**Kick-off memo: cold former for long bolts**

Our fastener customers buy long bolts as machined blanks, or head them on two machines with a box of half-made parts between. They want one multi-station cold former that turns coiled wire into finished bolt blanks, ready for thread rolling.

**Volume and cost:** 20 machines a year. Build cost under €450,000 each.

**The work**
- First job, by customer drawing: M12 hexagon bolt from 12 mm wire, 152 mm under the head. The last 38 mm is reduced for a rolled thread, 10.68 to 10.83 mm in diameter.
- At least 100 blanks a minute, with a forming force of at least 1,000 kN.
- A bolt stuck in a tool may cost a few minutes, not a drive, and must stop the machine.

**The site**
- Wire comes off the customer's decoiler 1,540 mm above the floor, with coil set in it.
- Bolts go into bins 850 mm high. Trimmings go elsewhere.
- Floor space is 12 x 5 m with all doors shut, including the electrical cabinet. Height is limited to 3.5 m.
- The foundation carries 32 t, oil included.
- Supply: 400 V three-phase, 100 A; air at 6 bar.
- Forming oil and machine lubricant must stay apart.

**Safety**
- EN ISO 12100 and EN 60204-1. Nothing dangerous runs with a guard open.
- Railings on raised floors are 1,100 mm high.

Processes and suppliers are open. Please come back with a layout, the main force path and a list of what still needs testing.

**Design reasoning**

## What the bolt asks of the press

Reducing 12 mm wire to 10.7 mm takes away 20% of its area (1 − 10.7²/12²), which one die can do without supporting the wire. The blank is cut 172 mm long. The shank fills its die to 152 mm, so it has to be pushed out by 152 mm plus a little, every half second.

The load cases are:
- 1,180 kN at the blow, which leaves 18% over the brief
- about 30 kN to eject a stuck shank (an estimate to be tested)
- the inertia of the parts that carry blanks across

## Choices that shape the layout

| Choice | Taken | Alternative | Why it loses |
|---|---|---|---|
| Press axis | horizontal | vertical | the bed is 4.28 m long; upright it breaks the 3.5 m limit |
| Stations | four: reduce and cone, head, strike again, trim | three | the head has to fill in one blow |
| Drive | 37 kW motor and flywheel | direct drive | 3 mm before the end the ram moves at 0.38 m/s; 1,180 kN x 0.38 m/s = 450 kW, far beyond 100 A |
| Ejection | levers driven from the crank | air cylinders | 30 kN at 6 bar needs a 250 mm bore; the dies are 110 mm apart |
| Wire feed | ratchet from the crank | servo rolls | a servo sets length from the panel, but adds a drive and gearbox to the cost |
| Tool guards | sliding hoods | hoods hinged at the far edge | 2.37 m high and 2.24 m deep, they would swing up to 4.6 m |

## One flywheel pays for the blow

The belt (355 to 1,250 mm) and gears (26 to 91 teeth) bring 1,480 rpm down to 120 strokes a minute. The flywheel's rim weighs about 540 kg and stores ½ x 178 kg m² x (44 rad/s)² = 172 kJ. A stroke may draw 37 kW x 0.5 s = 18.5 kJ, about a tenth of that, so speed falls by about 5%. An 18 kN m air clutch gives 63 kN m at the crank. The blow needs 36 kN m at 3 mm before dead centre.

The 270 mm stroke opens at least 270 mm between dies and punches, enough for the 172 mm blank to pass.

## Keeping 1,180 kN inside the bed

The bed is one ductile iron casting with two side beams 240 mm thick. It is weakest under the open crank seats, where 260 mm of height remains. Half the force, 270 mm off that section's middle, gives 9 N/mm² of tension and 59 of bending, with no help counted from the bearing cap. The connecting rod sees about 45 N/mm² at the end of its side pockets. The crank pin sees about 154 N/mm² in bending, with the reactions taken at the middles of the main bushes.

Bronze wedge gibs on one side of the ram set its side play.

## Getting a long shank out

A rod from the main gear rocks a shaft that carries five curved tracks: four for the dies and one for the pusher at the cut-off. Each track swings a lever, which drives a pin: by up to 160 mm in the dies, by 21.5 mm at the cut-off. The last track has an extra 6 mm kick, which pushes the head on through the trimming punch. The edge itself stops 0.7 mm short of the die.

Each lever has a striker held by one M12 screw of class 12.9. The screw breaks at 103 kN x 73/138 = 54 kN on the pin. The 10.62 mm pin then carries 610 N/mm², which hardened H13 bears, as it yields above 1,200. As the kick starts, a support leaves about 80 mm of the pin free on either side, which would buckle only above about 90 kN. A light beam sees the folded striker and stops the press. Two necked bolts protect the punch side in the same way.

## Carrying blanks 110 mm in 0.15 s

Four finger pairs hang from one head on two 260 mm swing bars. Paired cams move it across in 110° of crank, with a peak of 2π x 0.11/0.153² = 30 m/s². The empty return takes only 90° and peaks at 44 m/s². A straight slide would put its ways in the oil and scale above the dies. The bars need only bushes, and their arc shifts the head just 6 mm along the bolt.

## Wire in, bolts out

Rolls in two planes straighten the wire. Four grooved rolls then push it against a stop. Fourteen ratchet teeth feed 182 mm, so the wire reaches the stop and the rolls slip the last 10 mm.

Bolts leave the dies down a chute that ends about 300 mm above the floor, too low for the bin. A steel belt therefore lifts them at 47° to a spout. It runs along the machine and under the platform, to save floor width. On the last slide, 9 mm slots let the trimmings drop.

Tight bulkheads in the welded base pen the forming oil under the dies and chute.

## Materials and processes at 20 a year

| Pieces | Material | Process | What it asks |
|---|---|---|---|
| Bed, ram, bearing caps | ductile iron | sand casting, machining | open pockets, raised pads |
| Connecting rod, main gear | cast steel | sand casting, machining | faced sides |
| Flywheel, feed box and yoke | cast iron | sand casting, machining | even walls, radii |
| Crankshaft | 42CrMo4 | forged slab, turned, ground | 8 mm fillets at the webs |
| Die cases; inserts | H13; tungsten carbide | turned; eroded, ground | insert 0.08 mm oversize |
| Punches | M2 | turned, hardened, ground | flat for a set screw |
| Cams and tracks | 31CrMoV9 | milled, nitrided | constant width |
| Fingers | O1 | wire-cut after hardening | one outline through the thickness |
| Way liners, gibs | CuSn12 | milled, scraped | stock for scraping |
| Base, enclosure, platform | S235 | laser, fold, saw, weld | flanges, corner reliefs |

Patterns repay themselves on castings of this size. Press tools for the panels would not.

Bought parts include motors, worm gearboxes, clutch and brake, rolling bearings, track rollers, steel belt, pumps, air cylinders and controls.

## Order of assembly

1. Anchor and level the base; bolt on the bed.
2. Fit ejector sleeves and dies, then the crank and its caps, then the ram with its punches.
3. Fit gibs, pinion shaft, flywheel, motor and belt.
4. Fit ejector levers, knife, transfer and feed, timed from dead centre.
5. Put up chutes, pumps and enclosure; lay the cables and hang the control panel before the last roofs close.
6. Place conveyor, platform, straightener and cabinet. Test earth and safety chains, then inch and run in.

## Check against the brief

| Target | Verdict |
|---|---|
| 100 a minute | met by the drive: 120; handling of the blanks at that speed to be tested |
| 1,000 kN | to be tested: sized for 1,180 kN by the stresses above; fatigue at the crank's fillets and the bed's crank seats has to be worked out before release, then strain gauges on the first press |
| 152 mm bolt, end 10.68 to 10.83 mm | to be tested: dies run from 10.70 to 10.79 mm, springback unknown |
| Stuck bolt spares the drive and stops the press | to be tested: 54 kN by calculation; changing the broken screw is to be timed against the few minutes allowed |
| Wire at 1,540 mm, with coil set | height met; how well the rolls take out the coil set is to be tested |
| Bin 850 mm high | met: spout at 985 mm |
| Trimmings apart | to be tested |
| 12 x 5 m, 3.5 m high | met: 10.6 x 4.2 m, 3.13 m to the top of the beacon, under 3.3 m with the roof lifted |
| 32 t with oil | to be tested: 26 t planned + 2.1 m³ of oil (1.8 t) = 27.8 t; the pieces may add up to about 1 t more |
| 400 V, 100 A | met: 78 A |
| Air at 6 bar | to be tested: the clutch is rated at 5.5 bar, which leaves 0.5 for losses on the way; the blow needs 36/3.5 = 10.3 of its 18 kN m |
| Oils apart | to be tested |
| Nothing dangerous runs with a guard open | missed at the drive, the straightener and the wire feed: an open guard frees the clutch, sets the brake and cuts the main motor's torque, which would otherwise go on driving flywheel and belt; but these still run down behind doors that only 24 V magnets hold, and the straightener's rolls and air clamp have no guard. Spring-closed locks that also open from inside must hold both pairs of drive doors, near and far, until a sensor finds the flywheel at rest; locks, sensor and their safety circuit have to be worked out, and the wait at the doors is to be measured. Rolls and clamp need an interlocked cover that leaves the wire's way and the rolls' setting screws free. Only a stop dumps the valves' air, so the feed rolls can still close with a guard open; the guard relay must cut that air too |
| EN ISO 12100, EN 60204-1 | EN ISO 12100 missed while drive doors, straightener, feed air, inner deck and stair stay as they are; the rest to be tested |
| Railings 1,100 mm | met on the platform, where a hoop closes the 460 mm of rear edge that the wall leaves open; missed on the inner deck, whose end guards are 1,000 mm high. They must grow by 100 mm plus the thickness of the deck's new mat, but have only 78 mm free under the ribs of the hoods sliding over them, so hoods and roof must rise too |
| €450,000 | not costed: suppliers' prices and shop hours have to be added up before release; served by one main motor, the ratchet feed, folded panels and repeated bought parts |

Trade-offs I accept:
- The feed rolls slip on the wire at every stroke.
- Ejector tracks are cut for shank lengths in 12.7 mm steps, with taper packings between.
- Much shorter bolts need other finger cams and necked punches.
- Punch holders have no side or height setting, so they rely on their ground nest.

Two dangers I don't accept:
- Nothing senses a person on the inner deck; there are only stop buttons. A safety mat must keep clutch and motor off while anyone stands there; its relay and its place in the safety circuit have to be worked out.
- The stair is steep: 2 x 235 + 250 = 720 mm, and 2 x 260 + 250 = 770 mm at the first rise, against the usual 600 to 660. Six rises of 200 mm give 2 x 200 + 250 = 650 mm, and a stair 250 mm longer; its railing, and the landing's leg that would stand in the first tread, have to be worked out.

Not yet in the model that follows, and each holds up its release:
- drive door locks and flywheel sensor
- straightener cover
- valve air cut by the guard relay
- the inner deck's mat and higher guards, with hoods and roof
- stair

design.py (build123d, millimetres) builds the pieces and their assembly, and ends with product, the parts list, where each made piece names the folder of its shop programs. Its other words: bodies: what moves as one, the first standing still; joins: how the copies of a body hold; joints: a tree, each at 0 in the pose drawn; stops: copies that meet at the end of a range; loops: pins that close a linkage; couples: gears, screws, belts and cables; followers: pushed along until they touch; springs: their two ends; cables: drawn only; order: each copy with the way it comes from, and how far; show: about six seconds of the product at work; stands: false if it is held, hung or bolted down; mounted: what a wall, door or bench holds; yearly: how many are made in a year; spec: the ratings, loads, sizes and flows of such a product; drives: what moves each axis; tools: tool points with their payload; harnesses: wires and cables with their ends, holds and runs, cut to length; fills: oil, gas, sand, potting or vacuum in a vessel, not drawn; tolerances: datums, sizes and fits that matter, by piece. Part 1 of 11:

FILE: design.py
"""Four-station cold bolt former: 1180 kN, 120 strokes a minute, bolts to 12.7 x 152."""

import math
from collections import defaultdict, namedtuple
from contextlib import contextmanager

from build123d import *

# Datum: x = 0 is the die face, y = 0 the middle of the ram. Pieces of which there is one, such as the bed, are sized from it.

# Stock and fits
SHEET, TREAD, PLATE = 2.28, 3.04, 4.76
TUBE, TUBE_WALL = 50.8, 3
RUN, TIGHT, SHRUNK = 0.08, 0.05, 0.08  # a running shaft is so much under its bore, a pressed or shrunk one so much over
SLIP, LIGHT = 0.04, 0.02  # what is pushed in by hand is so much under its bore, a small pressed pin so much over
FLOAT = 0.2  # end play
VENT = 6  # under the foot of a tube that is welded shut, for the hot air and for water
RING_SEAT, SMALL_RING_SEAT = 0.03, 0.012  # a rolling bearing's shaft (m5) is so much over size, its housing (N7; M7 for a small one) so much under
D_SHAFT, D_FLAT, D_SOCKET = 10, 4, 18  # the flatted shaft of the encoder and of the pawl's actuator, and how deep its socket is
G1, G34, G12, G14 = 33.25, 26.44, 20.96, 13.16  # pipe threads G1, G3/4, G1/2 and G1/4
Z0 = 1540  # height of wire, dies and crankshaft
WIRE_Y, WIRE = 335, 12

# Base and enclosure
BASE_TOP, BASE_DECK, BASE_FLOOR, BASE_WALL = 300, 12.7, 4.76, 9.53
SOLE = BASE_TOP + 31.75  # the bed stands here
REAR_X, BAY_X, STEP_X, FRONT_X, TOWER_X = -4150, -1260, 880, 1400, 1850
DRIVE_Y, NEAR_Y, APRON_Y, HOOD_Y, TOWER_Y, FEED_Y, BASE_Y = -2230, -1380, -1340, -1325, -80, 1020, 1100
FAR_Y = 1400
ROOF, HOOD_TOP, HIGH_ROOF, TOWER_Z = 2400, 2366, 2500, 730
FLANGE, DOOR_DEPTH, DOOR_LAP, LOCK_INSET, GLAND = 50, 20, 20, 45, 50
DOOR_SEAL = 15, 5  # foam strip on the jambs, which the leaf's edge squeezes by 30%
DOOR_PROUD = DOOR_DEPTH + 0.7 * DOOR_SEAL[1]
BEND = 2 * SHEET  # at a corner one panel stops short by the bend of the other
TANK_X = (-3020, -1280)
TANK_Y, TANK_WALL = DRIVE_Y + 20, 7.94
DOORWAY = 2700  # over the posts of a double door
FAR_PANEL = (STEP_X - REAR_X - DOORWAY - 2 * BEND) / 3
WALL_H, HIGH_WALL_H, TOWER_H = ROOF - SHEET - BASE_TOP, HIGH_ROOF - SHEET - BASE_TOP, HIGH_ROOF - SHEET - TOWER_Z
HOOD_SPLIT, HOOD_Z = 290, 1237
RAM_HOOD, DIE_HOOD = (BAY_X - 30, HOOD_SPLIT - 2), (HOOD_SPLIT + 2, STEP_X + 100)
RAM_HOOD_TRAVEL, DIE_HOOD_TRAVEL = 1000, 360
TRACK_X, TRACK_H, TRACK_W, TRACK_WALL = (-2300, FRONT_X - FLANGE), 44.45, 22.225, 4  # stock channel 1 3/4 x 7/8
HOOD_PLAY = 1.8  # at each track's web, for folding, weld pull and paint; the rollers have 1.5 over them
NEAR_TRACK_Z, FAR_TRACK_Z = 1190, 2307
BEAM_Y = FEED_Y - FLANGE - TUBE  # roof beam's near side

# Platform
DECK, RISE, GOING, STAIR_X, LANDING_X, FASCIA = 1200, 235, 250, 1125, 1185, 80
STAIR_Y, LANDING_Y, TREAD_Y, DECK_Y = -2690, -2090, -2015, -1385
STAIR_TOP_X = STAIR_X - 4 * GOING
DECK_X = STAIR_TOP_X - (DECK_Y - STAIR_Y)  # the top deck is square
RAIL, RAIL_WALL, RAIL_BEND, RAIL_HEIGHT, KNEE_RAIL = 38.1, 2.5, 80, 1100, 1795
RAIL_Z = DECK + RAIL_HEIGHT - RAIL / 2

# Conveyor
BELT_Y, TROUGH_W, TROUGH_H, TROUGH_FOOT, INCLINE = -1670, 324, 190, 76.2, 47
TAIL, HEAD = (-420, TREAD + TROUGH_FOOT + TROUGH_H / 2), (2735, 1495)
KNEE = (1265, TAIL[1])
CREST = (KNEE[0] + (HEAD[1] - TAIL[1]) / math.tan(math.radians(INCLINE)), HEAD[1])
BELT_PITCH, BELT_ROLLER, SPROCKET_TEETH = 38.1, 22.2, 6
SPROCKET_R, SCRAP_SLOT, SCRAP_PITCH = BELT_PITCH / 2 / math.sin(math.pi / SPROCKET_TEETH), (45, 9), 15
HOPPER_X, HOPPER_Y, HOPPER_W, HOPPER_TOP, HOPPER_EAVE, HOPPER_TIP = (2665, 3135), -200, 470, HEAD[1] - TROUGH_H / 2, 1115, 1010

# Straightener
STAND_X, STAND_Y, STAND_TOP, TOE_X, STAND_PLATE = (2900, 3710), (40, 540), 1430, 2385, 6.35
ROLL_D, ROLL_W, ROLL_OFFSET, ROLL_PITCH, ROLL_STANDOFF, ROLL_PLATE = 96, 28, 50, 165, 25, 25.4
STARTER_X, STARTER_OFFSET = 3595, 67

# Cabinet and control panel
CABINET_X, CABINET_Y, CABINET_W, CABINET_D, CABINET_H = -6860, -2030, 1500, 450, 1400
PANEL, PANEL_D, ARM_X, ARM_Y, PANEL_Y = 440, 200, -1365, -1850, -1365

# The press; heights count from the die line. All of it lies behind the covers
DIE_PITCH, STROKE, KICK, PUNCH_KICK, BLANK = 110, 270, 160, 40, 172
BOLT_LENGTH, BOLT_THREAD, KICK_PROUD = 152, 38, 8  # as tooled: the shank, its reduced end, and how far out of the die it is kicked
STATIONS = [(1.5 - k) * DIE_PITCH for k in range(4)]
PICK_UP = STATIONS[0] + DIE_PITCH
KICKERS = [PICK_UP, *STATIONS]
KNIFE_STROKE, WIRE_TUBE, SLEEVE_THREAD = WIRE_Y - PICK_UP, 25, (60, 4)
DIE, PUNCH, CUT_OFF_DIE = (86, 190), (60, 178), (63, 69)  # diameter and length
CUT_X, KNIFE, KNIFE_GAP = 12, 20, 0.3  # the cut-off die lies so far behind the die face, so that the fingers pass over the knife
BED_X, BED_IN, BED_OUT, BED_PAD, BED_TOP, BED_LOW = (-2950, 1330), 300, 540, 660, 220, -260
BREAST, TOOL_ROOM, CHEEK, FEED_LEDGE = (240, 700), (-400, 440), (330, 480), -500
FOOT_Z, DECK_Z = SOLE - Z0, BASE_TOP - Z0
CRANK, THROW, ROD_LENGTH, JOURNAL, WRIST_PIN, LINING = (-2000, 0), STROKE / 2, 900, 240, 140, 20
RAM_FACE = -600  # with the ram fully back, as drawn
MAIN_MODULE, GEAR_TEETH, PINION_TEETH, PINION_WAY = 12, 91, 26, 217
FLYWHEEL_D, PULLEY_D, BELT_PLANE, MOTOR_X = 1250, 355, -1550, -3705
SIDE_Y, UPRIGHT_X, CAMSHAFT_Z, MITRE_TEETH = 960, 560, 500, 25
BAR, BAR_X, BAR_SPAN = 260, 330, 580  # the transfer's parallelogram
KICK_PIVOT, KICK_ROCKER, KICK_THROW, KICK_ARM, KICK_ROD, KICK_PHASE = (900, -400), (1095, -730), 160, 320, 3165, 111
FEED_X, FEED_SPAN, FEED_MODULE, ROLL_TEETH, CENTRE_TEETH, RATCHET_TEETH = 1430, 400, 5, 48, 52, 60
FEED_IDLER, FEED_LEVER, FEED_ARM, FEED_ROD, FEED_LINK, FEED_THROW, FEED_PHASE = (560, -900), 300, 200, 2645, 905, 139.5, 12

# Timing, in degrees of the crank from back dead centre
CARRY, CARRY_BACK = (-55, 55), (135, 225)
FINGERS_OPEN, FINGERS_SHUT = (100, 132), (226, 258)  # they shut behind the head while the die still holds the shank, and the kick slides the bolt through them
KNIFE_WAIT, PUSHER_START = 12, 279  # the first fingers' cam is set so much later, to shut once the knife has come; only then does the pusher move
PUNCH_OUT, PUNCH_BACK = (180, 246), (246, 312)  # the punch pins keep step with the ram as it starts back, and are seated for the blow
KNIFE_OUT, KNIFE_BACK = (205, 260), (338, 382)


# ---------------------------------------------------------------- features

ADD, CUT = Mode.ADD, Mode.SUBTRACT
AXES = {"X": Vector(1, 0, 0), "Y": Vector(0, 1, 0), "Z": Vector(0, 0, 1)}
PITCH_OF = {4: 0.7, 5: 0.8, 6: 1, 8: 1.25, 10: 1.5, 12: 1.75, 16: 2, 20: 2.5, 24: 3, 30: 3.5, 36: 4}
OIL_GROOVE, OIL_HOLE = (12, 2.5), 8
DOWEL_PIN, DOWEL_DEPTH = (12, 24), 15
KEY_ROOM, BACKLASH = 0.3, 0.06  # over a key; of a pair of gears, in modules
CLEAR_OF = {4: 4.5, 5: 5.5, 6: 6.6, 8: 9, 10: 11, 12: 13.5, 16: 17.5, 20: 22, 24: 26, 30: 33, 36: 39}
KEYS = {28: (8, 7, 4), 35: (10, 8, 5), 45: (14, 9, 5.5), 50: (14, 9, 5.5), 60: (18, 11, 7), 80: (22, 14, 9), 90: (22, 14, 9), 100: (28, 16, 10),
        110: (28, 16, 10), 120: (32, 18, 11), 150: (36, 20, 12), 200: (45, 25, 15)}  # DIN 6885: width, height, depth in the shaft


def point(axis, along, u=0, v=0):
    """Across X, u and v are y and z; across Y, x and z; across Z, x and y."""
    return {"X": (along, u, v), "Y": (u, along, v), "Z": (u, v, along)}[axis]


def across(axis, along):
    return {"X": Plane.YZ.offset(along), "Y": Plane.XZ.offset(-along), "Z": Plane.XY.offset(along)}[axis]


def facing(way, x=0, y=0, z=0):
    """A place whose own z points that way."""
    return Location((x, y, z), {"+X": (0, 90, 90), "-X": (0, -90, -90), "+Y": (-90, 0, 180), "-Y": (90, 0, 0), "+Z": (0, 0, 0), "-Z": (180, 0, 0)}[way])


def polar(r, angle, about=(0, 0)):
    return about[0] + r * math.cos(math.radians(angle)), about[1] + r * math.sin(math.radians(angle))


def bearing_of(a, b):
    return math.degrees(math.atan2(b[1] - a[1], b[0] - a[0]))


def swung(p, angle, about=(0, 0)):
    return polar(math.dist(p, about), bearing_of(about, p) + angle, about)


def grid(us, vs):
    return [(u, v) for u in us for v in vs]


def both(n):
    return -n, n


def bolt_circle(d, n, start=45, about=(0, 0)):
    return [polar(d / 2, start + 360 * k / n, about) for k in range(n)]


def oblong(u0, u1, v0, v1, r=0):
    return [(u0, v0, r), (u1, v0, r), (u1, v1, r), (u0, v1, r)]


def path(corners, closed=False):
    """Lines through corners (u, v) or (u, v, radius)."""
    runs = []
    for k, c in enumerate(corners):
        p, r = c[:2], c[2] if len(c) > 2 else 0
        if r:
            back, on = bearing_of(p, corners[k - 1]), bearing_of(p, corners[(k + 1) % len(corners)])
            half = ((on - back + 180) % 360 - 180) / 2
            leg = r / abs(math.tan(math.radians(half)))
            runs.append((polar(leg, back, p), polar(math.hypot(leg, r) - r, back + half, p), polar(leg, on, p)))
        else:
            runs.append((p,))
    with BuildLine() as line:
        for k, run in enumerate(runs):
            if (k or closed) and math.dist(runs[k - 1][-1], run[0]) > 1e-6:
                Line(runs[k - 1][-1], run[0])
            if len(run) == 3:
                ThreePointArc(*run)
    return line.wire()


def raise_face(axis, a, b, face, mode=ADD):
    with BuildSketch(across(axis, min(a, b))) as sketch:
        add(face)
    extrude(sketch.sketch, abs(b - a), dir=AXES[axis], mode=mode)


def prism(axis, a, b, corners, mode=ADD):
    raise_face(axis, a, b, Face(path(corners, True)), mode)


def block(xs, ys, zs, mode=ADD):
    with Locations((min(xs), min(ys), min(zs))):
        Box(*(abs(s[1] - s[0]) for s in (xs, ys, zs)), align=Align.MIN, mode=mode)


def boss(axis, a, b, d, *at, mode=ADD):
    with Locations(*[facing("+" + axis, *point(axis, (a + b) / 2, *p)) for p in at or [(0, 0)]]):
        Cylinder(d / 2, abs(b - a), mode=mode)


def bore(axis, a, b, d, *at):
    boss(axis, a, b, d, *at, mode=CUT)


def spin(axis, corners, mode=ADD):
    """Revolves corners (along, radius) about the axis."""
    with BuildSketch({"X": Plane.XY, "Y": Plane.YZ, "Z": Plane.ZX}[axis]) as sketch:
        add(Face(path(corners, True)))
    revolve(sketch.sketch, Axis((0, 0, 0), AXES[axis]), mode=mode)


def turned(axis, start, *steps, hole=0, edge=1, mouth=None, root=0):
    """Steps (diameter, where it ends) in rising order, with every outer corner and both mouths chamfered; root is the radius at the shoulders."""
    mouth = mouth or edge
    corners = [(start + mouth, hole / 2), (start, hole / 2 + mouth)] if hole else [(start, 0)]
    for k, (d, end) in enumerate(steps):
        before, after = steps[k - 1][0] if k else 0, steps[k + 1][0] if k + 1 < len(steps) else 0
        corners += [(start, d / 2 - edge), (start + edge, d / 2)] if d - before > 2.5 * edge else [(start, d / 2, root if before > d else 0)]
        corners += [(end - edge, d / 2), (end, d / 2 - edge)] if d - after > 2.5 * edge else [(end, d / 2, root if after > d else 0)]
        start = end
    spin(axis, corners + ([(start, hole / 2 + mouth), (start - mouth, hole / 2)] if hole else [(start, 0)]))


def wrap(p, rp, q, rq):
    """The outline round two circles."""
    way, lean = bearing_of(p, q), math.degrees(math.acos((rp - rq) / math.dist(p, q)))
    with BuildLine() as line:
        ThreePointArc(polar(rp, way + lean, p), polar(-rp, way, p), polar(rp, way - lean, p))
        Line(polar(rp, way - lean, p), polar(rq, way - lean, q))
        ThreePointArc(polar(rq, way - lean, q), polar(rq, way, q), polar(rq, way + lean, q))
        Line(polar(rq, way + lean, q), polar(rp, way + lean, p))
    return line.wire()


def arm(axis, a, b, p, rp, q, rq, mode=ADD):
    raise_face(axis, a, b, Face(wrap(p, rp, q, rq)), mode)


def beside(line, gap, radius=0):
    """The corners of a line that runs gap to the left of another, whose bends have that radius."""
    corners = []
    for k, p in enumerate(line):
        come = bearing_of(line[k - 1], p) if k else bearing_of(p, line[1])
        turn = (bearing_of(p, line[k + 1]) - come + 180) % 360 - 180 if k + 1 < len(line) else 0
        r = radius - math.copysign(1, turn) * gap if abs(turn) > 1e-6 else 0
        corners.append((*polar(gap / math.cos(math.radians(turn / 2)), come + turn / 2 + 90, p), r))
    return corners


def folded(axis, a, b, line, t=SHEET, radius=None):
    """Sheet that lies to the left of the line, bent at an inside radius of one thickness unless another is given."""
    middle = [c[:2] for c in beside(line, t / 2)]
    r = (radius or t) + t / 2
    prism(axis, a, b, beside(middle, -t / 2, r) + beside(middle, t / 2, r)[::-1])


def tray(w, h, depth=FLANGE, t=SHEET):
    """A panel from the origin along x and z, its face at y = 0, all four edges folded toward +y; the flanges meet for a corner weld."""
    gap, relief = t + 0.2, 2.5 * t
    folded("Z", relief, h - relief, [(0, depth), (0, 0), (w, 0), (w, depth)], t)
    folded("X", relief, w - relief, [(depth, h), (0, h), (0, 0), (depth, 0)], t)
    with Locations((0, 0, 0), (w - t, 0, 0)):
        block((0, t), (relief, depth), (gap, h - gap))
    with Locations((0, 0, 0), (0, 0, h - t)):
        block((gap, w - gap), (relief, depth), (0, t))


def box_tube(axis, length, w=TUBE, h=TUBE, wall=TUBE_WALL):
    """Hollow section with its corner on the origin."""
    prism(axis, 0, length, oblong(0, w, 0, h, 1.5 * wall))
    prism(axis, 0, length, oblong(wall, w - wall, wall, h - wall, 0.5 * wall), CUT)


def cut_tube(axis, length, w=TUBE, h=TUBE, wall=TUBE_WALL):
    with BuildPart() as tube:
        box_tube(axis, length, w, h, wall)
    return tube.part


def flat_bar(x, y, z):
    with BuildPart() as bar:
        Box(x, y, z, align=Align.MIN)
    return bar.part


def ring(axis, hole, d, length, edge=0.5):
    with BuildPart() as sleeve:
        turned(axis, 0, (d, length), hole=hole, edge=edge)
    return sleeve.part


def coil_spring(outer, wire, fitted):
    with BuildPart() as spring:
        boss("Z", 0, fitted, outer)
        bore("Z", 0, fitted, outer - 2 * wire)
    return spring.part


def key_place(axis, along, d, angle=90):
    """The middle of a key seat's floor: its x along the shaft, its z outward."""
    return Plane(point(axis, along, *polar(d / 2 - KEYS[d][2], angle)), AXES[axis], point(axis, 0, *polar(1, angle))).location


def key_seat(axis, along, d, length, angle=90):
    with BuildSketch(Plane(key_place(axis, along, d, angle))) as seat:
        SlotOverall(length, KEYS[d][0])
    extrude(seat.sketch, KEYS[d][1], mode=CUT)


def keyway(axis, a, b, d, angle=90):
    w, h, deep = KEYS[d]
    prism(axis, a, b, [swung(c[:2], angle) for c in oblong(0, d / 2 - deep + h + KEY_ROOM, -w / 2, w / 2)], CUT)


def parallel_key(d, length):
    with BuildPart() as key:
        with BuildSketch():
            SlotOverall(length, KEYS[d][0])
        extrude(amount=KEYS[d][1])
    return key.part


def oil_port(axis, face, sign, at):
    """G1/4, sunk from a face toward that side."""
    bore(axis, face, face + sign * 16, G14, at)


def oil_groove(axis, along, hole):
    """Round the bore of a bush."""
    bore(axis, along - OIL_GROOVE[0] / 2, along + OIL_GROOVE[0] / 2, hole + 2 * OIL_GROOVE[1])


def eye_holes(axis, face, sign, d, *at):
    """Tapped for lifting eyes DIN 580."""
    bore(axis, face, face + sign * 2.25 * d, d, *at)


def dowel_holes(axis, face, sign, *at):
    """Reamed for the half of a pin ISO 2338."""
    bore(axis, face, face + sign * DOWEL_DEPTH, DOWEL_PIN[0], *at)


class Screws:
    """A set of screws that point one way: their heads bear at seat, and the tapped piece begins at face."""

    def __init__(self, kind, d, length, way, seat, face, at):
        self.kind, self.d, self.length, self.seat, self.face, self.at = kind, d, length, seat, face, at
        self.way, self.axis, self.sign = way, way[1], int(way[0] + "1")
        self.name, self.hole, self.counterbore = f"{kind} M{d}x{length}", CLEAR_OF[d], round(1.5 * d + 3)

    def clear(self, sunk=0):
        bore(self.axis, self.seat, self.face, self.hole, *self.at)
        if sunk:
            bore(self.axis, self.seat, self.seat - self.sign * sunk, self.counterbore, *self.at)

    def tap(self, through=0):
        depth = through or self.length - self.sign * (self.face - self.seat) + (5.5 if self.d > 24 else 3.2) * PITCH_OF[self.d]  # room for the tap's lead
        bore(self.axis, self.face, self.face + self.sign * depth, self.d, *self.at)

    def places(self):
        return [facing("+-"[self.sign > 0] + self.axis, *point(self.axis, self.seat, *p)) for p in self.at]


CAP, HEX, SET, BUTTON = "Cap screw", "Hex bolt", "Set screw", "Button screw"
HEX_FLATS = {6: 10, 8: 13, 10: 16, 12: 18, 16: 24, 20: 30, 24: 36, 30: 46, 36: 55}


def hex_corners(flats):
    return bolt_circle(flats / math.cos(math.pi / 6), 6, 0)


def hexagon(axis, a, b, flats, mode=ADD):
    prism(axis, a, b, hex_corners(flats), mode)


def make_cap_screw(d, length):  # ISO 4762
    with BuildPart() as screw:
        turned("Z", -length, (d, 0), ({4: 7, 5: 8.5, 6: 10, 8: 13, 10: 16}.get(d, 1.5 * d), d), edge=0.4)
        hexagon("Z", 0.45 * d, d, {4: 3, 5: 4, 6: 5, 8: 6, 10: 8, 12: 10, 16: 14, 20: 17, 24: 19, 30: 22, 36: 27}[d], CUT)
    return screw.part


def make_hex_bolt(d, length):  # ISO 4017
    with BuildPart() as bolt:
        boss("Z", -length, 0, d)
        hexagon("Z", 0, {6: 4, 8: 5.3, 10: 6.4, 12: 7.5, 16: 10, 20: 12.5, 24: 15}[d], HEX_FLATS[d])
    return bolt.part


def make_set_screw(d, length):  # ISO 4026
    with BuildPart() as screw:
        turned("Z", -length, (d, 0), edge=0.6)
        hexagon("Z", -0.6 * d, 0, d / 2, CUT)
    return screw.part


def make_button_screw(d, length):  # ISO 7380
    with BuildPart() as screw:
        spin("Z", [(-length, 0), (-length, d / 2), (0, d / 2), (0, 0.95 * d), (0.3 * d, 0.95 * d, 0.4 * d), (0.55 * d, 0.45 * d), (0.55 * d, 0)])
        hexagon("Z", 0.2 * d, d, 0.6 * d, CUT)
    return screw.part


def hex_nut(d, height):  # ISO 4032
    with BuildPart() as nut:
        hexagon("Z", 0, height, HEX_FLATS[d])
        bore("Z", 0, height, d)
    return nut.part


def bearing_ring(axis, hole, outside, width, inner):
    race, rollers = (hole + outside) / 2, (width / 2 - 6, width / 2 + 6)
    with BuildPart() as half:
        if inner:
            turned(axis, 0, (race - RUN, width), hole=hole)
            spin(axis, oblong(rollers[0] + LIGHT, rollers[1] - LIGHT, race / 2 - 1, (race - RUN) / 2 + 3))
        else:
            turned(axis, 0, (outside, width), hole=race)
            bore(axis, *rollers, race + 6)
    return half.part


# ---------------------------------------------------------------- base

BASE_PLAN = [(REAR_X, NEAR_Y), (FRONT_X, NEAR_Y), (FRONT_X, BASE_Y), (STEP_X, BASE_Y), (STEP_X, FAR_Y), (REAR_X, FAR_Y)]
BASE_INSIDE = BASE_TOP - BASE_DECK - BASE_FLOOR
BASE_LENGTH = FRONT_X - REAR_X - 2 * BASE_WALL
BASE_BEAM = 19.05  # two, under the bed's sole bars, part the base into three equal bays
BAY = (FAR_Y - NEAR_Y - 2 * BASE_WALL - 2 * BASE_BEAM) / 3
BAYS = [NEAR_Y + BASE_WALL + k * (BAY + BASE_BEAM) for k in range(3)]
BASE_RIBS = [-2560]
TRACK_POST, BEAM_POST = (TRACK_X[0] + 200, NEAR_Y), (REAR_X + FLANGE + 10, BEAM_Y + TUBE)
LUGS, LUG_Z, LUG, LUG_EYE = (NEAR_Y + 90, BASE_Y - 70), 235, 25.4, 55
SIGHT_GLASS, DRAIN, TANK_VALVE, TANK_FILLER = (-1060, 230), (-1200, 90), (TANK_Y + 35, 180), (-1900, -2080)  # all G1
TANK_GLASS, OIL_FILTER, POST_DRAIN = (TANK_Y + 250, 120), (-1400, -1620), 25
# Bay and place of the ribs that are welded tight. They pen the forming oil under the dies and the part chute; all else, under side shaft, knock-outs and feed too, is lubricant
BULKHEADS = ((0, -380), (1, -380), (1, 610))
BEAM_HOLES, LUG_TAIL = (-3850, -2075, 150, 450), 400
ANCHOR_BLOCK, ANCHOR_Y, ANCHOR_BOLT = (50.8, 310), 200, 24
ANCHORS = [Location((x, y, 0), (0, 0, turn)) for x in (-2700, 765) for y, turn in ((BAYS[0] + BAY, 180), (BAYS[2], 0))]
LEVELLING_SCREW = Screws(CAP, 20, 160, "-Z", 160, 35, [(0, 270)])  # its 52 of thread lift the base by up to 15


def wall_place(x, y, turn, z=BASE_TOP):
    return Location((x, y, z), (0, 0, turn))


REAR_PANEL = (FAR_Y - FLANGE - DRIVE_Y - TUBE) / 3
FAR_DOORS_X, APRON_SPLIT = STEP_X - BEND - FAR_PANEL, -480
WALLS = {  # width, height and places of the panels that stand on the base
    "Corner panel": (BAY_X - BEND - REAR_X - DOORWAY, WALL_H, [wall_place(REAR_X + DOORWAY, DRIVE_Y, 0)]),
    "Bay panel": (HOOD_Y - 5 - DRIVE_Y - FLANGE, WALL_H, [wall_place(BAY_X, DRIVE_Y + FLANGE, 90)]),
    "Apron panel": (APRON_SPLIT - BAY_X, NEAR_TRACK_Z - BASE_TOP, [wall_place(BAY_X, APRON_Y, 0)]),
    "Chute panel": (STEP_X - APRON_SPLIT, NEAR_TRACK_Z - BASE_TOP, [wall_place(APRON_SPLIT, APRON_Y, 0)]),
    "Gauge panel": (FRONT_X - BEND - STEP_X, HIGH_WALL_H, [wall_place(STEP_X, NEAR_Y, 0)]),
    "Front panel": (TOWER_Y - NEAR_Y - FLANGE, HIGH_WALL_H, [wall_place(FRONT_X, NEAR_Y + FLANGE, 90)]),
    "Low front panel": (FEED_Y - FLANGE - TOWER_Y, TOWER_Z - SHEET - BASE_TOP, [wall_place(FRONT_X, TOWER_Y, 90)]),
    "Feed side panel": (FRONT_X - BEND - STEP_X, HIGH_WALL_H, [wall_place(FRONT_X - BEND, FEED_Y, 180)]),
    "Return panel": (FAR_Y - FEED_Y, WALL_H, [wall_place(STEP_X, FEED_Y - FLANGE, 90)]),
    "Far panel": (FAR_PANEL, WALL_H, [wall_place(x, FAR_Y, 180) for x in (STEP_X - BEND, FAR_DOORS_X - DOORWAY, FAR_DOORS_X - DOORWAY - FAR_PANEL)]),
    "Rear panel": (REAR_PANEL, WALL_H, [wall_place(REAR_X, FAR_Y - FLANGE - k * REAR_PANEL, 270) for k in range(3)]),
}
WALL_RUNS = [("Door post-2", "Corner panel-1", "Bay panel-1", "Apron panel-1", "Chute panel-1", "Gauge panel-1", "Front panel-1", "Low front panel-1", "Feed side panel-1",
              "Return panel-1", "Far panel-1", "Door post-3"), ("Door post-4", "Far panel-2", "Far panel-3", "Rear panel-1", "Rear panel-2", "Rear panel-3", "Door post-1")]
ON_TANK = ("Corner panel", "Bay panel")


def foot_screws(name):
    width = WALLS[name][0]
    return Screws(CAP, 10, 25, "-Z", SHEET, 0, [(width / 2, 33)])  # the panels are welded into one ring


def tap_wall_feet(names):
    for name in names:
        with Locations(*WALLS[name][2]):
            foot_screws(name).tap(BASE_DECK)


def make_base_floor():
    with BuildPart() as floor:
        prism("Z", 0, BASE_FLOOR, BASE_PLAN)
        anchor_holes()
    return floor.part


def make_base_near_wall():
    with BuildPart() as wall:
        Box(BASE_LENGTH, BASE_WALL, BASE_INSIDE, align=Align.MIN)
        bore("Y", 0, BASE_WALL, 60, (TANK_X[0] - REAR_X + 200, 90))  # the lubricant's sump is one with its tank
    return wall.part


def make_base_far_wall():
    with BuildPart() as wall:
        folded("Z", 0, BASE_INSIDE, [(FRONT_X - BASE_WALL, BASE_Y), (STEP_X, BASE_Y), (STEP_X, FAR_Y), (REAR_X + BASE_WALL, FAR_Y)], BASE_WALL, 15)
    return wall.part


def end_wall(x, far):
    block((x, x + BASE_WALL), (NEAR_Y, far), (BASE_FLOOR, BASE_FLOOR + BASE_INSIDE))
    with Locations(*[(x, y, 0) for y in LUGS]):
        block((0, BASE_WALL), both((LUG + FLOAT) / 2), (LUG_Z - LUG_EYE - 2, BASE_TOP), CUT)


def make_base_rear_wall():
    with BuildPart() as wall:
        end_wall(REAR_X, FAR_Y)
    return wall.part


def make_base_front_wall():
    with BuildPart() as wall:
        end_wall(FRONT_X - BASE_WALL, BASE_Y)
        bore("X", FRONT_X - BASE_WALL, FRONT_X, G1, SIGHT_GLASS, DRAIN)
    return wall.part


def make_base_beam():
    with BuildPart() as beam:
        block((REAR_X + BASE_WALL, FRONT_X - BASE_WALL), (0, BASE_BEAM), (0, BASE_INSIDE))
        bore("Y", 0, BASE_BEAM, 120, *grid(BEAM_HOLES, [90]))  # the far beam is turned end for end, so that each oil runs through on its own side of the bulkheads
    return beam.part


def make_base_rib():
    return flat_bar(BASE_WALL, BAY, BASE_INSIDE)


def make_anchor_block():
    jack = LEVELLING_SCREW
    with BuildPart() as foot:  # welded tight all round, so that the foundation's M24 anchor bolt and the levelling screw pass dry through the sump
        block(both(ANCHOR_BLOCK[0] / 2), (0, ANCHOR_BLOCK[1]), (BASE_FLOOR, BASE_FLOOR + BASE_INSIDE))
        bore("Z", 0, BASE_TOP, CLEAR_OF[ANCHOR_BOLT], (0, ANCHOR_Y))
        bore("Z", jack.face, BASE_TOP, jack.counterbore, *jack.at)
        jack.tap(jack.face)
    return foot.part


def anchor_holes():
    with Locations(*ANCHORS):
        bore("Z", 0, BASE_TOP, 36, (0, ANCHOR_Y), *LEVELLING_SCREW.at)


def make_base_deck():
    with BuildPart() as deck:
        prism("Z", BASE_TOP - BASE_DECK, BASE_TOP, BASE_PLAN)
        for opening in DECK_OPENINGS:
            prism("Z", BASE_TOP - BASE_DECK, BASE_TOP, oblong(*opening, 60), CUT)
        tap_wall_feet(name for name in WALLS if name not in ON_TANK)
        for screws in DECK_SCREWS:
            screws.tap(BASE_DECK)
        bore("Z", 0, BASE_TOP, 140, COOLANT_PUMP)
        with Locations(BONDS["Base deck"]):
            BOND_SCREW.tap(BASE_DECK)
        anchor_holes()
        for d, posts in ((POST_DRAIN, [TRACK_POST]), (40, [BEAM_POST, *INNER_LEGS])):  # they place the posts, and drain them into the pan
            bore("Z", 0, BASE_TOP, d, *[(x + TUBE / 2, y + TUBE / 2) for x, y in posts])
    return deck.part


def make_lifting_lug():
    floor, deck = BASE_FLOOR - LUG_Z, BASE_TOP - BASE_DECK - LUG_Z
    with BuildPart() as lug:
        prism("Y", *both(LUG / 2), [(-BASE_WALL, -LUG_EYE), (125, -LUG_EYE, 50), (125, LUG_EYE, 50), (0, LUG_EYE), (0, deck), (-BASE_WALL, deck)])
        block((-LUG_TAIL, -BASE_WALL), both(LUG / 2), (floor, deck))  # its tail passes through the wall, and leads the moment into deck and floor
        bore("Y", *both(LUG / 2), 50, (72, 0))
    return lug.part


def make_sight_glass():
    with BuildPart() as glass:
        turned("Z", -12, (G1, 0), (70, 14))
        bore("Z", 11, 14, 50)
    return glass.part


def make_drain_plug():
    with BuildPart() as plug:
        turned("Z", -16, (G1, 0), (39, 5), edge=0.5)
        hexagon("Z", 5, 16, 27)
    return plug.part


def make_tank_shell():
    with BuildPart() as shell:
        top = BASE_TOP - BASE_DECK
        folded("Y", TANK_Y + PLATE, NEAR_Y, [(TANK_X[0], top), (TANK_X[0], 0), (TANK_X[1], 0), (TANK_X[1], top)], TANK_WALL, 12)
        bore("X", TANK_X[0], TANK_X[0] + TANK_WALL, G1, TANK_VALVE, TANK_GLASS)
    return shell.part


def make_tank_side():
    return flat_bar(TANK_X[1] - TANK_X[0], PLATE, BASE_TOP - BASE_DECK)


def make_tank_lid():
    with BuildPart() as lid:  # it runs on as the floor of the drive housing
        block((REAR_X, BAY_X), (DRIVE_Y, NEAR_Y), (BASE_TOP - BASE_DECK, BASE_TOP))
        tap_wall_feet((*ON_TANK, "Rear panel"))
        for screws in LID_SCREWS:
            screws.tap(BASE_DECK)
        bore("Z", 0, BASE_TOP, 140, OIL_PUMP)
        bore("Z", 0, BASE_TOP, GLAND, *LID_GLANDS.values())
        with Locations(BONDS["Tank lid"]):
            BOND_SCREW.tap(BASE_DECK)
        bore("Z", 0, BASE_TOP, G1, TANK_FILLER)
        bore("Z", 0, BASE_TOP, POST_DRAIN, [corner + TUBE / 2 for corner in HEADER_POST])  # it vents the header's post
    return lid.part


# ---------------------------------------------------------------- enclosure

DOOR_PAIR = [side - 2 * (TUBE - DOOR_LAP) for side in (DOORWAY, WALL_H)]
DRIVE_DOOR = (DOOR_PAIR[0] / 2 - 3, DOOR_PAIR[1])
FRONT_DOOR = (455, 250, 750, 1410)  # corner on its panel, width, height
FEED_DOOR = (95, 30, 350, 1220)
DRIVE_WINDOW = (530, 780, 580, 720)  # middle on its door, width, height
HOOD_WINDOW_Z, HOOD_WINDOW, HOOD_WINDOW_X = 2120, (420, 280), (-185, 700)
HANDLE, HANDLE_BEND, HANDLE_SPAN, HANDLE_INSET = 15.875, 25.4, 600, 45
HOOD_HANDLE_X, HOOD_HANDLE_Z = (150, 340), 1505
HATCH, HATCH_LAP, HATCH_R = (260, 520), 30, 10  # under the ram hood's window, round its handle
HATCH_SCREWS = Screws(BUTTON, 5, 10, "+Y", -TREAD, 0, grid(both(80), both((HATCH[1] - HATCH_LAP) / 2)))  # a fixed guard, which only a key opens
HOOD_PANEL, HOOD_PANEL_RIM = (280, 400), 55  # under the die hood's window; its sunk field takes the setting chart
HATCH_PLACE, HOOD_PANEL_PLACE = Pos(HOOD_HANDLE_X[0], HOOD_Y, HOOD_HANDLE_Z), Pos(630, HOOD_Y, 1680)
WINDOW_R, PANE, PANE_LAP, RUBBER_RIM = 50, 6, 18, 3
GAUGES = [(1060 - STEP_X, 1880 + 120 * k - BASE_TOP) for k in range(5)]
ELBOW_PORT = (20, 0, 23)
AIR_LAMP = (1165 - STEP_X, 2360 - BASE_TOP)
FRONT_STOP = (-935 - NEAR_Y - FLANGE, 1525 - BASE_TOP)
BAY_LAMP = (-1635 - DRIVE_Y - FLANGE, 1865 - BASE_TOP)
TOWER_HOLES, TOWER_PORT = grid((400, 500), (2220, 2440)), (450, 2360)  # y and z on the feed housing, for a sensor of the wire and its lead
DEVICE_HOLE = 22.5  # 22 mm panel devices
ROOF_SHEET, ROOF_T, ROOF_FLANGE, ROOF_GAP, ROOF_RELIEF = 900, TREAD, 60, 1, 12  # two such pans end short of the ram hood's travel; the third sheet takes the rest
ROOF_SEAMS = [REAR_X - BEND + k * (ROOF_SHEET + ROOF_GAP) for k in range(3)]
ROOF_SPAN = (DRIVE_Y + TUBE + 5, BEAM_Y - 5)
HEADER = (101.6, 25.4)
HEADER_HOLE = (HEADER[0] / 2, ARM_Y - DRIVE_Y - FLANGE)
ROOF_HEADER, HEADER_POST = Pos(ARM_X - HEADER[0] / 2, DRIVE_Y + FLANGE, ROOF - SHEET - HEADER[1]), (ARM_X - HEADER[0] / 2 - TUBE, NEAR_Y - TUBE - 5)


def roof_screws(z, at, t=SHEET):
    return Screws(BUTTON, 5, 10, "-Z", z - SHEET + t, z - SHEET, at)


DRIVE_ROOF_HOLES = grid((150, ROOF_SHEET - 150), (DRIVE_Y + 25, FAR_Y - 25)) + [(ROOF_SHEET / 2, BEAM_Y + 25)]
ARM_ROOF_HOLES = [(ROOF_SEAMS[2] + x, y) for x, y in DRIVE_ROOF_HOLES] + [(ARM_X, -300)]
DRIVE_ROOF_SCREWS = roof_screws(ROOF, [(seam + x, y) for seam in ROOF_SEAMS[:2] for x, y in DRIVE_ROOF_HOLES] + ARM_ROOF_HOLES, ROOF_T)
FRONT_ROOF_SCREWS = roof_screws(HIGH_ROOF, [((STEP_X + FRONT_X) / 2, NEAR_Y + 25), ((STEP_X + FRONT_X) / 2, FEED_Y - 25), (FRONT_X - 25, -700),
                                            (STEP_X + 25, (NEAR_Y + FEED_Y) / 2), *grid([TOWER_X - 25], (100, 840))])


def roof_holes(*places):
    """Tapped holes for the roof's screws in a piece that stands at these places."""
    with Locations(*[place.inverse() for place in places]):
        for screws in (DRIVE_ROOF_SCREWS, FRONT_ROOF_SCREWS):
            screws.tap(TUBE_WALL)


def wall(name):
    width, height, places = WALLS[name]
    tray(width, height)
    foot_screws(name).clear()
    if height >= WALL_H:
        roof_holes(*places)
    if name in WALL_GLANDS:
        with Locations(places[0].inverse() * WALL_GLANDS[name]):
            bore("Z", -SHEET, 0, GLAND + GLAND_PLAY)


def plain_wall(name):
    with BuildPart() as panel:
        wall(name)
    return panel.part


def doorway(x, z, w, h):
    prism("Y", 0, 7, oblong(x + DOOR_LAP, x + w - DOOR_LAP, z + DOOR_LAP, z + h - DOOR_LAP, 10), CUT)


def make_corner_panel():
    return plain_wall("Corner panel")


def make_bay_panel():
    with BuildPart() as panel:
        wall("Bay panel")
        bore("Y", 0, SHEET, DEVICE_HOLE, BAY_LAMP)
    return panel.part


def make_apron_panel():
    return plain_wall("Apron panel")


def make_gauge_panel():
    with BuildPart() as panel:
        wall("Gauge panel")
        bore("Y", 0, SHEET, 14, *GAUGES)
        bore("Y", 0, SHEET, DEVICE_HOLE, AIR_LAMP)
    return panel.part


def make_front_panel():
    with BuildPart() as panel:
        wall("Front panel")
        doorway(*FRONT_DOOR)
        bore("Y", 0, SHEET, DEVICE_HOLE, FRONT_STOP)
    return panel.part


def make_low_front_panel():
    return plain_wall("Low front panel")


def make_feed_side_panel():
    with BuildPart() as panel:
        wall("Feed side panel")
        for name, place in FEED_SIDE_UNITS:
            with Locations(WALLS["Feed side panel"][2][0].inverse() * place):
                unit_screws(name).tap(SHEET)
    return panel.part


def make_return_panel():
    return plain_wall("Return panel")


def make_far_panel():
    return plain_wall("Far panel")


def make_rear_panel():
    with BuildPart() as panel:
        wall("Rear panel")
        with BuildSketch(Plane.XZ):  # cooling air for the motor
            with Locations((REAR_PANEL / 2, 800)), GridLocations(260, 24, 3, 10):
                Rectangle(220, 8)
        extrude(amount=-SHEET, mode=CUT)
    return panel.part


def make_tower_door_panel():
    with BuildPart() as panel:
        tray(TOWER_X - BEND - FRONT_X + FLANGE, TOWER_H)
        doorway(*FEED_DOOR)
    return panel.part


def make_tower_far_panel():
    with BuildPart() as panel:
        tray(TOWER_X - FRONT_X, TOWER_H)
    return panel.part


TOWER_NEAR, TOWER_FRONT = wall_place(FRONT_X - FLANGE, TOWER_Y, 0, TOWER_Z), wall_place(TOWER_X, TOWER_Y + FLANGE, 90, TOWER_Z)


def make_tower_front_panel():
    with BuildPart() as panel:
        tray(FEED_Y - TOWER_Y - 2 * FLANGE, TOWER_H)
        bore("Y", 0, SHEET, 30, (WIRE_Y - TOWER_Y - FLANGE, Z0 - TOWER_Z))  # the wire comes in here
        for d, places in ((CLEAR_OF[12], TOWER_HOLES), (GLAND + 0.5, [TOWER_PORT])):
            bore("Y", 0, SHEET, d, *[(y - TOWER_Y - FLANGE, z - TOWER_Z) for y, z in places])
        roof_holes(TOWER_FRONT)
    return panel.part


def make_tower_floor():
    with BuildPart() as floor:
        prism("Z", TOWER_Z - SHEET, TOWER_Z, [(FRONT_X - FLANGE, TOWER_Y), (TOWER_X, TOWER_Y), (TOWER_X, FEED_Y), (FRONT_X, FEED_Y),
                                              (FRONT_X, FEED_Y - FLANGE), (FRONT_X - FLANGE, FEED_Y - FLANGE)])
    return floor.part


LINTEL = wall_place(STEP_X - BEND, FEED_Y - FLANGE, 270, ROOF - SHEET)


def make_lintel():
    with BuildPart() as lintel:
        tray(FEED_Y - NEAR_Y - 2 * FLANGE, HIGH_ROOF - ROOF)
        roof_holes(LINTEL)
        tie_slots(*[LINTEL.inverse() * aimed(at, "+Y", "+Z") for at in LINTEL_TIES])
    return lintel.part


def make_front_roof():
    with BuildPart() as roof:
        prism("Z", HIGH_ROOF - SHEET, HIGH_ROOF, [(STEP_X, NEAR_Y, 5), (FRONT_X, NEAR_Y, 5), (FRONT_X, TOWER_Y), (TOWER_X, TOWER_Y, 5), (TOWER_X, FEED_Y, 5), (STEP_X, FEED_Y, 5)])
        FRONT_ROOF_SCREWS.clear()
    return roof.part


def roof_skin(start, end, *between_reliefs):
    """The flat runs on past both ends of the flanges, which a slit sets free."""
    block(between_reliefs, (DRIVE_Y, FAR_Y), (0, ROOF_T))
    for eave in ((DRIVE_Y, ROOF_SPAN[0] - ROOF_T), (ROOF_SPAN[1] + ROOF_T, FAR_Y)):
        block((start, end), eave, (0, ROOF_T))


def make_drive_roof():
    with BuildPart() as roof:  # its flanges carry it from the door head to the roof beam
        folded("Y", *ROOF_SPAN, [(ROOF_SHEET, -ROOF_FLANGE), (ROOF_SHEET, ROOF_T), (0, ROOF_T), (0, -ROOF_FLANGE)], ROOF_T)
        roof_skin(0, ROOF_SHEET, ROOF_RELIEF, ROOF_SHEET - ROOF_RELIEF)
        bore("Z", 0, ROOF_T, CLEAR_OF[5], *DRIVE_ROOF_HOLES)
    return roof.part


def make_arm_roof():
    seam = ROOF_SEAMS[2]
    with BuildPart() as roof:  # its flange carries the rear edge, the header the front one
        folded("Y", *ROOF_SPAN, [(BAY_X, ROOF_T), (seam, ROOF_T), (seam, -ROOF_FLANGE)], ROOF_T)
        roof_skin(seam, BAY_X, seam + ROOF_RELIEF, BAY_X)
        bore("Z", 0, ROOF_T, CLEAR_OF[5], *ARM_ROOF_HOLES)
        bore("Z", 0, ROOF_T, 100, (ARM_X, ARM_Y))
    return roof.part


def make_bay_roof():
    with BuildPart() as roof:
        block((BAY_X, STEP_X - BEND), (BEAM_Y - 60, FAR_Y), (ROOF - SHEET, ROOF))
    return roof.part


ROOF_BEAM = Location((REAR_X + FLANGE, BEAM_Y, ROOF - SHEET - 2 * TUBE))
DOORWAYS = [wall_place(REAR_X, DRIVE_Y, 0), wall_place(FAR_DOORS_X, FAR_Y, 180)]
DOOR_HEADS = [place * Pos(TUBE, 0, WALL_H - TUBE) for place in DOORWAYS]


def make_roof_beam():
    with BuildPart() as beam:
        box_tube("X", FRONT_X - REAR_X - 2 * FLANGE, TUBE, 2 * TUBE)
        roof_holes(ROOF_BEAM)
        with Locations(ROOF_BEAM.inverse() * WORK_LAMP):
            UNIT_SCREWS.tap(TUBE_WALL)
    return beam.part


def make_roof_header():
    with BuildPart() as header:  # it lies flat, since the ram hood passes under it
        box_tube("Y", BEAM_Y - DRIVE_Y - FLANGE, *HEADER)
        bore("Z", 0, HEADER[1], COLLAR_HOLE, HEADER_HOLE)
        roof_holes(ROOF_HEADER)
    return header.part


def make_door_post():
    return cut_tube("Z", WALL_H)


def make_door_head():
    with BuildPart() as head:
        box_tube("X", DOORWAY - 2 * TUBE)
        roof_holes(*DOOR_HEADS)
        with Locations(*[(DOORWAY / 2 - TUBE + x, SHEET) for x in both(MAGNET_X)]):
            MAGNET_SCREWS.tap(TUBE_WALL)
    return head.part


def door_leaf(w, h, *holes):
    with BuildPart() as door:
        tray(w, h, DOOR_DEPTH)
        if holes:
            bore("Y", 0, SHEET, DEVICE_HOLE, *holes)
    return door.part


def make_service_door():
    w, h = DRIVE_DOOR
    with BuildPart() as door:  # the handle passes through, and is welded from behind; a right-hand leaf is the same, upside down
        tray(w, h, DOOR_DEPTH)
        bore("Y", 0, SHEET, 16.2, *grid([w - HANDLE_INSET], [(h + span) / 2 for span in both(HANDLE_SPAN)]))
    return door.part


def make_window_door():
    x, z, w, h = DRIVE_WINDOW
    with BuildPart() as door:
        add(make_service_door())
        prism("Y", 0, SHEET, oblong(x - w / 2, x + w / 2, z - h / 2, z + h / 2, WINDOW_R), CUT)
    return door.part


def make_front_door():
    return door_leaf(*FRONT_DOOR[2:])


def make_feed_door():
    return door_leaf(*FEED_DOOR[2:])


MAT = 600, 25, 1900


def door_seal(w, h):
    with BuildPart() as seal:
        for inset, mode in ((0, ADD), (DOOR_SEAL[0], CUT)):
            prism("Y", -DOOR_SEAL[1], 0, oblong(inset, w - inset, inset, h - inset), mode)
    return seal.part

def make_service_door_seal():
    return door_seal(*DOOR_PAIR)


def make_front_door_seal():
    return door_seal(*FRONT_DOOR[2:])


def make_feed_door_seal():
    return door_seal(*FEED_DOOR[2:])


def make_cabinet_door_seal():
    return door_seal(*CABINET_DOOR)


def make_acoustic_mat():
    return flat_bar(*MAT)


def pane(w, h):
    with BuildPart() as glazing:
        prism("Y", SHEET, SHEET + PANE, oblong(*both(w / 2 + PANE_LAP), *both(h / 2 + PANE_LAP), WINDOW_R + PANE_LAP))
    return glazing.part


def window_rim(w, h, width, t):
    with BuildPart() as rim:
        prism("Y", -t, 0, oblong(*both(w / 2 + width), *both(h / 2 + width), WINDOW_R + width))
        prism("Y", -t, 0, oblong(*both(w / 2), *both(h / 2), WINDOW_R), CUT)
    return rim.part


def make_drive_pane():
    return pane(*DRIVE_WINDOW[2:])


def make_drive_window_rim():
    return window_rim(*DRIVE_WINDOW[2:], 25, TREAD)


def make_hood_pane():
    return pane(*HOOD_WINDOW)


def make_hood_window_rim():
    return window_rim(*HOOD_WINDOW, 16, RUBBER_RIM)


HINGE_D, HINGE_L, HINGE_PIN, HINGE_INSET = 16, 100, 9, 200
DOOR_SWING = defaultdict(lambda: 150, {"near right door": 121, "front door": 116})  # until the leaf meets the wall, the stairs or the stop button


def make_hinge_pin_half():
    with BuildPart() as half:
        spin("Z", [(-HINGE_L / 2, 0), (-HINGE_L / 2, HINGE_D / 2, 5.8), (0, HINGE_D / 2), (0, HINGE_PIN / 2), (35, HINGE_PIN / 2), (36, HINGE_PIN / 2 - 1), (36, 0)])
        block((5, HINGE_D / 2), both(4), (8 - HINGE_L / 2, 0))
    return half.part


def make_hinge_socket_half():
    with BuildPart() as half:
        spin("Z", [(HINGE_L / 2, 0), (HINGE_L / 2, HINGE_D / 2, 5.8), (0, HINGE_D / 2), (0, HINGE_PIN / 2 + 0.1), (38, HINGE_PIN / 2 + 0.1), (38, 0)])
        block((5, HINGE_D / 2), both(4), (0, HINGE_L / 2 - 8))
    return half.part


def bent_bar(corners, d, wall=0):
    """Round bar or tube, bent in the plane of x and z."""
    line = Plane.XZ * path(corners)
    with BuildSketch(Plane(line @ 0, z_dir=line % 0)) as section:
        Circle(d / 2)
        if wall:
            Circle(d / 2 - wall, mode=CUT)
    sweep(section.sketch, line)


def bow(length, reach, let_in=0):
    return [(-let_in, -length / 2), (reach, -length / 2, HANDLE_BEND), (reach, length / 2, HANDLE_BEND), (-let_in, length / 2)]


LONG_HANDLE, SHORT_HANDLE = bow(HANDLE_SPAN, 58, 12), bow(140, 42)


def bow_handle(corners):
    with BuildPart() as handle:
        bent_bar(corners, HANDLE)
    return handle.part


def make_long_handle():
    return bow_handle(LONG_HANDLE)


def make_short_handle():
    return bow_handle(SHORT_HANDLE)


# Sliding hoods: a bent skin on ribs of square tube, with a roller bar along each edge
RIB, RIB_BEND, RIB_INSET = 25.4, 80, 15
RIB_Y, RIB_TOP = HOOD_Y + SHEET, HOOD_TOP - SHEET
ROLLER_BAR, HOOD_ROLLER, HOOD_ROLLER_W, ROLLER_INSET, ROLLER_STUD = 12.7, 35, 19.6, 80, (16, 1.5)
NEAR_BAR_Y, FAR_BAR_Y = RIB_Y + RIB, BEAM_Y - TRACK_WALL - HOOD_PLAY - HOOD_ROLLER_W - ROLLER_BAR
NEAR_TRACK_Y = NEAR_BAR_Y - HOOD_ROLLER_W - HOOD_PLAY - TRACK_WALL
ROLLER_RISE, RIB_WALL, STOP_BLOCK = TRACK_WALL + HOOD_ROLLER / 2, 2, (25, 15.875, 25.4)
RIB_LINE = [(RIB_Y + RIB / 2, HOOD_Z), (RIB_Y + RIB / 2, RIB_TOP - RIB / 2, RIB_BEND), (FAR_BAR_Y, RIB_TOP - RIB / 2)]
ROLLER_STOP = (HOOD_ROLLER + STOP_BLOCK[0]) / 2  # from a roller to the middle of the block that stops it; both hoods shut against one block
HOOD_ROLLERS = {RAM_HOOD: (RAM_HOOD[0] + ROLLER_INSET, HOOD_SPLIT - ROLLER_STOP), DIE_HOOD: (HOOD_SPLIT + ROLLER_STOP, DIE_HOOD[1] - ROLLER_INSET)}


def panel_outline(size, inset=0):
    return oblong(*both(size[0] / 2 - inset), *both(size[1] / 2 - inset), HATCH_R)


def hood_skin(span, window_x):
    w, h = HOOD_WINDOW
    with BuildPart() as skin:
        folded("X", *span, [(BEAM_Y - 5, HOOD_TOP), (HOOD_Y, HOOD_TOP), (HOOD_Y, HOOD_Z)])
        prism("Y", HOOD_Y, RIB_Y, oblong(window_x - w / 2, window_x + w / 2, HOOD_WINDOW_Z - h / 2, HOOD_WINDOW_Z + h / 2, WINDOW_R), CUT)
    return skin.part


def make_ram_hood():
    with BuildPart() as hood:
        add(hood_skin(RAM_HOOD, HOOD_WINDOW_X[0]))
        with BuildSketch(Plane(HATCH_PLACE * facing("-Y"))):
            add(Face(path(panel_outline(HATCH, HATCH_LAP), True)))
        extrude(amount=-SHEET, mode=CUT)
        with Locations(HATCH_PLACE):
            HATCH_SCREWS.tap(SHEET)
    return hood.part


def make_die_hood():
    return hood_skin(DIE_HOOD, HOOD_WINDOW_X[1])


def make_hood_hatch():
    with BuildPart() as hatch:
        prism("Y", HATCH_SCREWS.seat, 0, panel_outline(HATCH))
        HATCH_SCREWS.clear()
    return hatch.part


def make_hood_panel():
    with BuildPart() as panel:
        prism("Y", -SHEET, 0, panel_outline(HOOD_PANEL))
        prism("Y", -SHEET, 0, panel_outline(HOOD_PANEL, HOOD_PANEL_RIM), CUT)
    return panel.part


def make_hood_rib():
    line = Plane.XZ * path(RIB_LINE)
    with BuildPart() as rib:
        with BuildSketch(Plane(line @ 0)):
            RectangleRounded(RIB, RIB, 1.5 * RIB_WALL)
            RectangleRounded(RIB - 2 * RIB_WALL, RIB - 2 * RIB_WALL, 0.5 * RIB_WALL, mode=CUT)
        sweep(path=line)
    return rib.part


def roller_bar(span):
    length = span[1] - span[0]
    with BuildPart() as bar:
        block((0, length), (0, ROLLER_BAR), (RIB_TOP - FAR_TRACK_Z - TUBE, RIB_TOP - FAR_TRACK_Z))
        bore("Y", 0, ROLLER_BAR, ROLLER_STUD[0], *[(x - span[0], ROLLER_RISE) for x in HOOD_ROLLERS[span]])
    return bar.part


def make_ram_hood_bar():
    return roller_bar(RAM_HOOD)


def make_die_hood_bar():
    return roller_bar(DIE_HOOD)


def make_hood_roller():
    with BuildPart() as roller:
        turned("Z", -ROLLER_BAR, (ROLLER_STUD[0], 0), (27, 1.6), (HOOD_ROLLER, HOOD_ROLLER_W - 3), (27, HOOD_ROLLER_W), edge=0.5)
    return roller.part


def make_hood_track():
    length = TRACK_X[1] - TRACK_X[0]
    with BuildPart() as track:
        Box(length, TRACK_H, TRACK_W, align=Align.MIN)
        block((0, length), (TRACK_WALL, TRACK_H - TRACK_WALL), (TRACK_WALL, TRACK_W), CUT)
    return track.part


def make_stop_block():
    return flat_bar(*STOP_BLOCK)


# Panel devices, each with its fixing ring behind the sheet
def panel_device(*front):
    with BuildPart() as device:
        turned("Z", -45, (22, 0), *front, edge=0.8)
    return device.part


def make_stop_button():
    return panel_device((29.5, 11), (20, 20), (40, 39))


def make_push_button():
    return panel_device((29.5, 11), (22, 13))


def make_pilot_lamp():
    return panel_device((29, 5), (25, 14))


def make_device_ring():
    return ring("Z", 22, 29, 6)


def make_air_gauge():
    with BuildPart() as gauge:
        turned("Z", -13, (G14, 0), (17, 8), (62, 35.5), edge=0.5)
        bore("Z", 32, 35.5, 56)
    return gauge.part
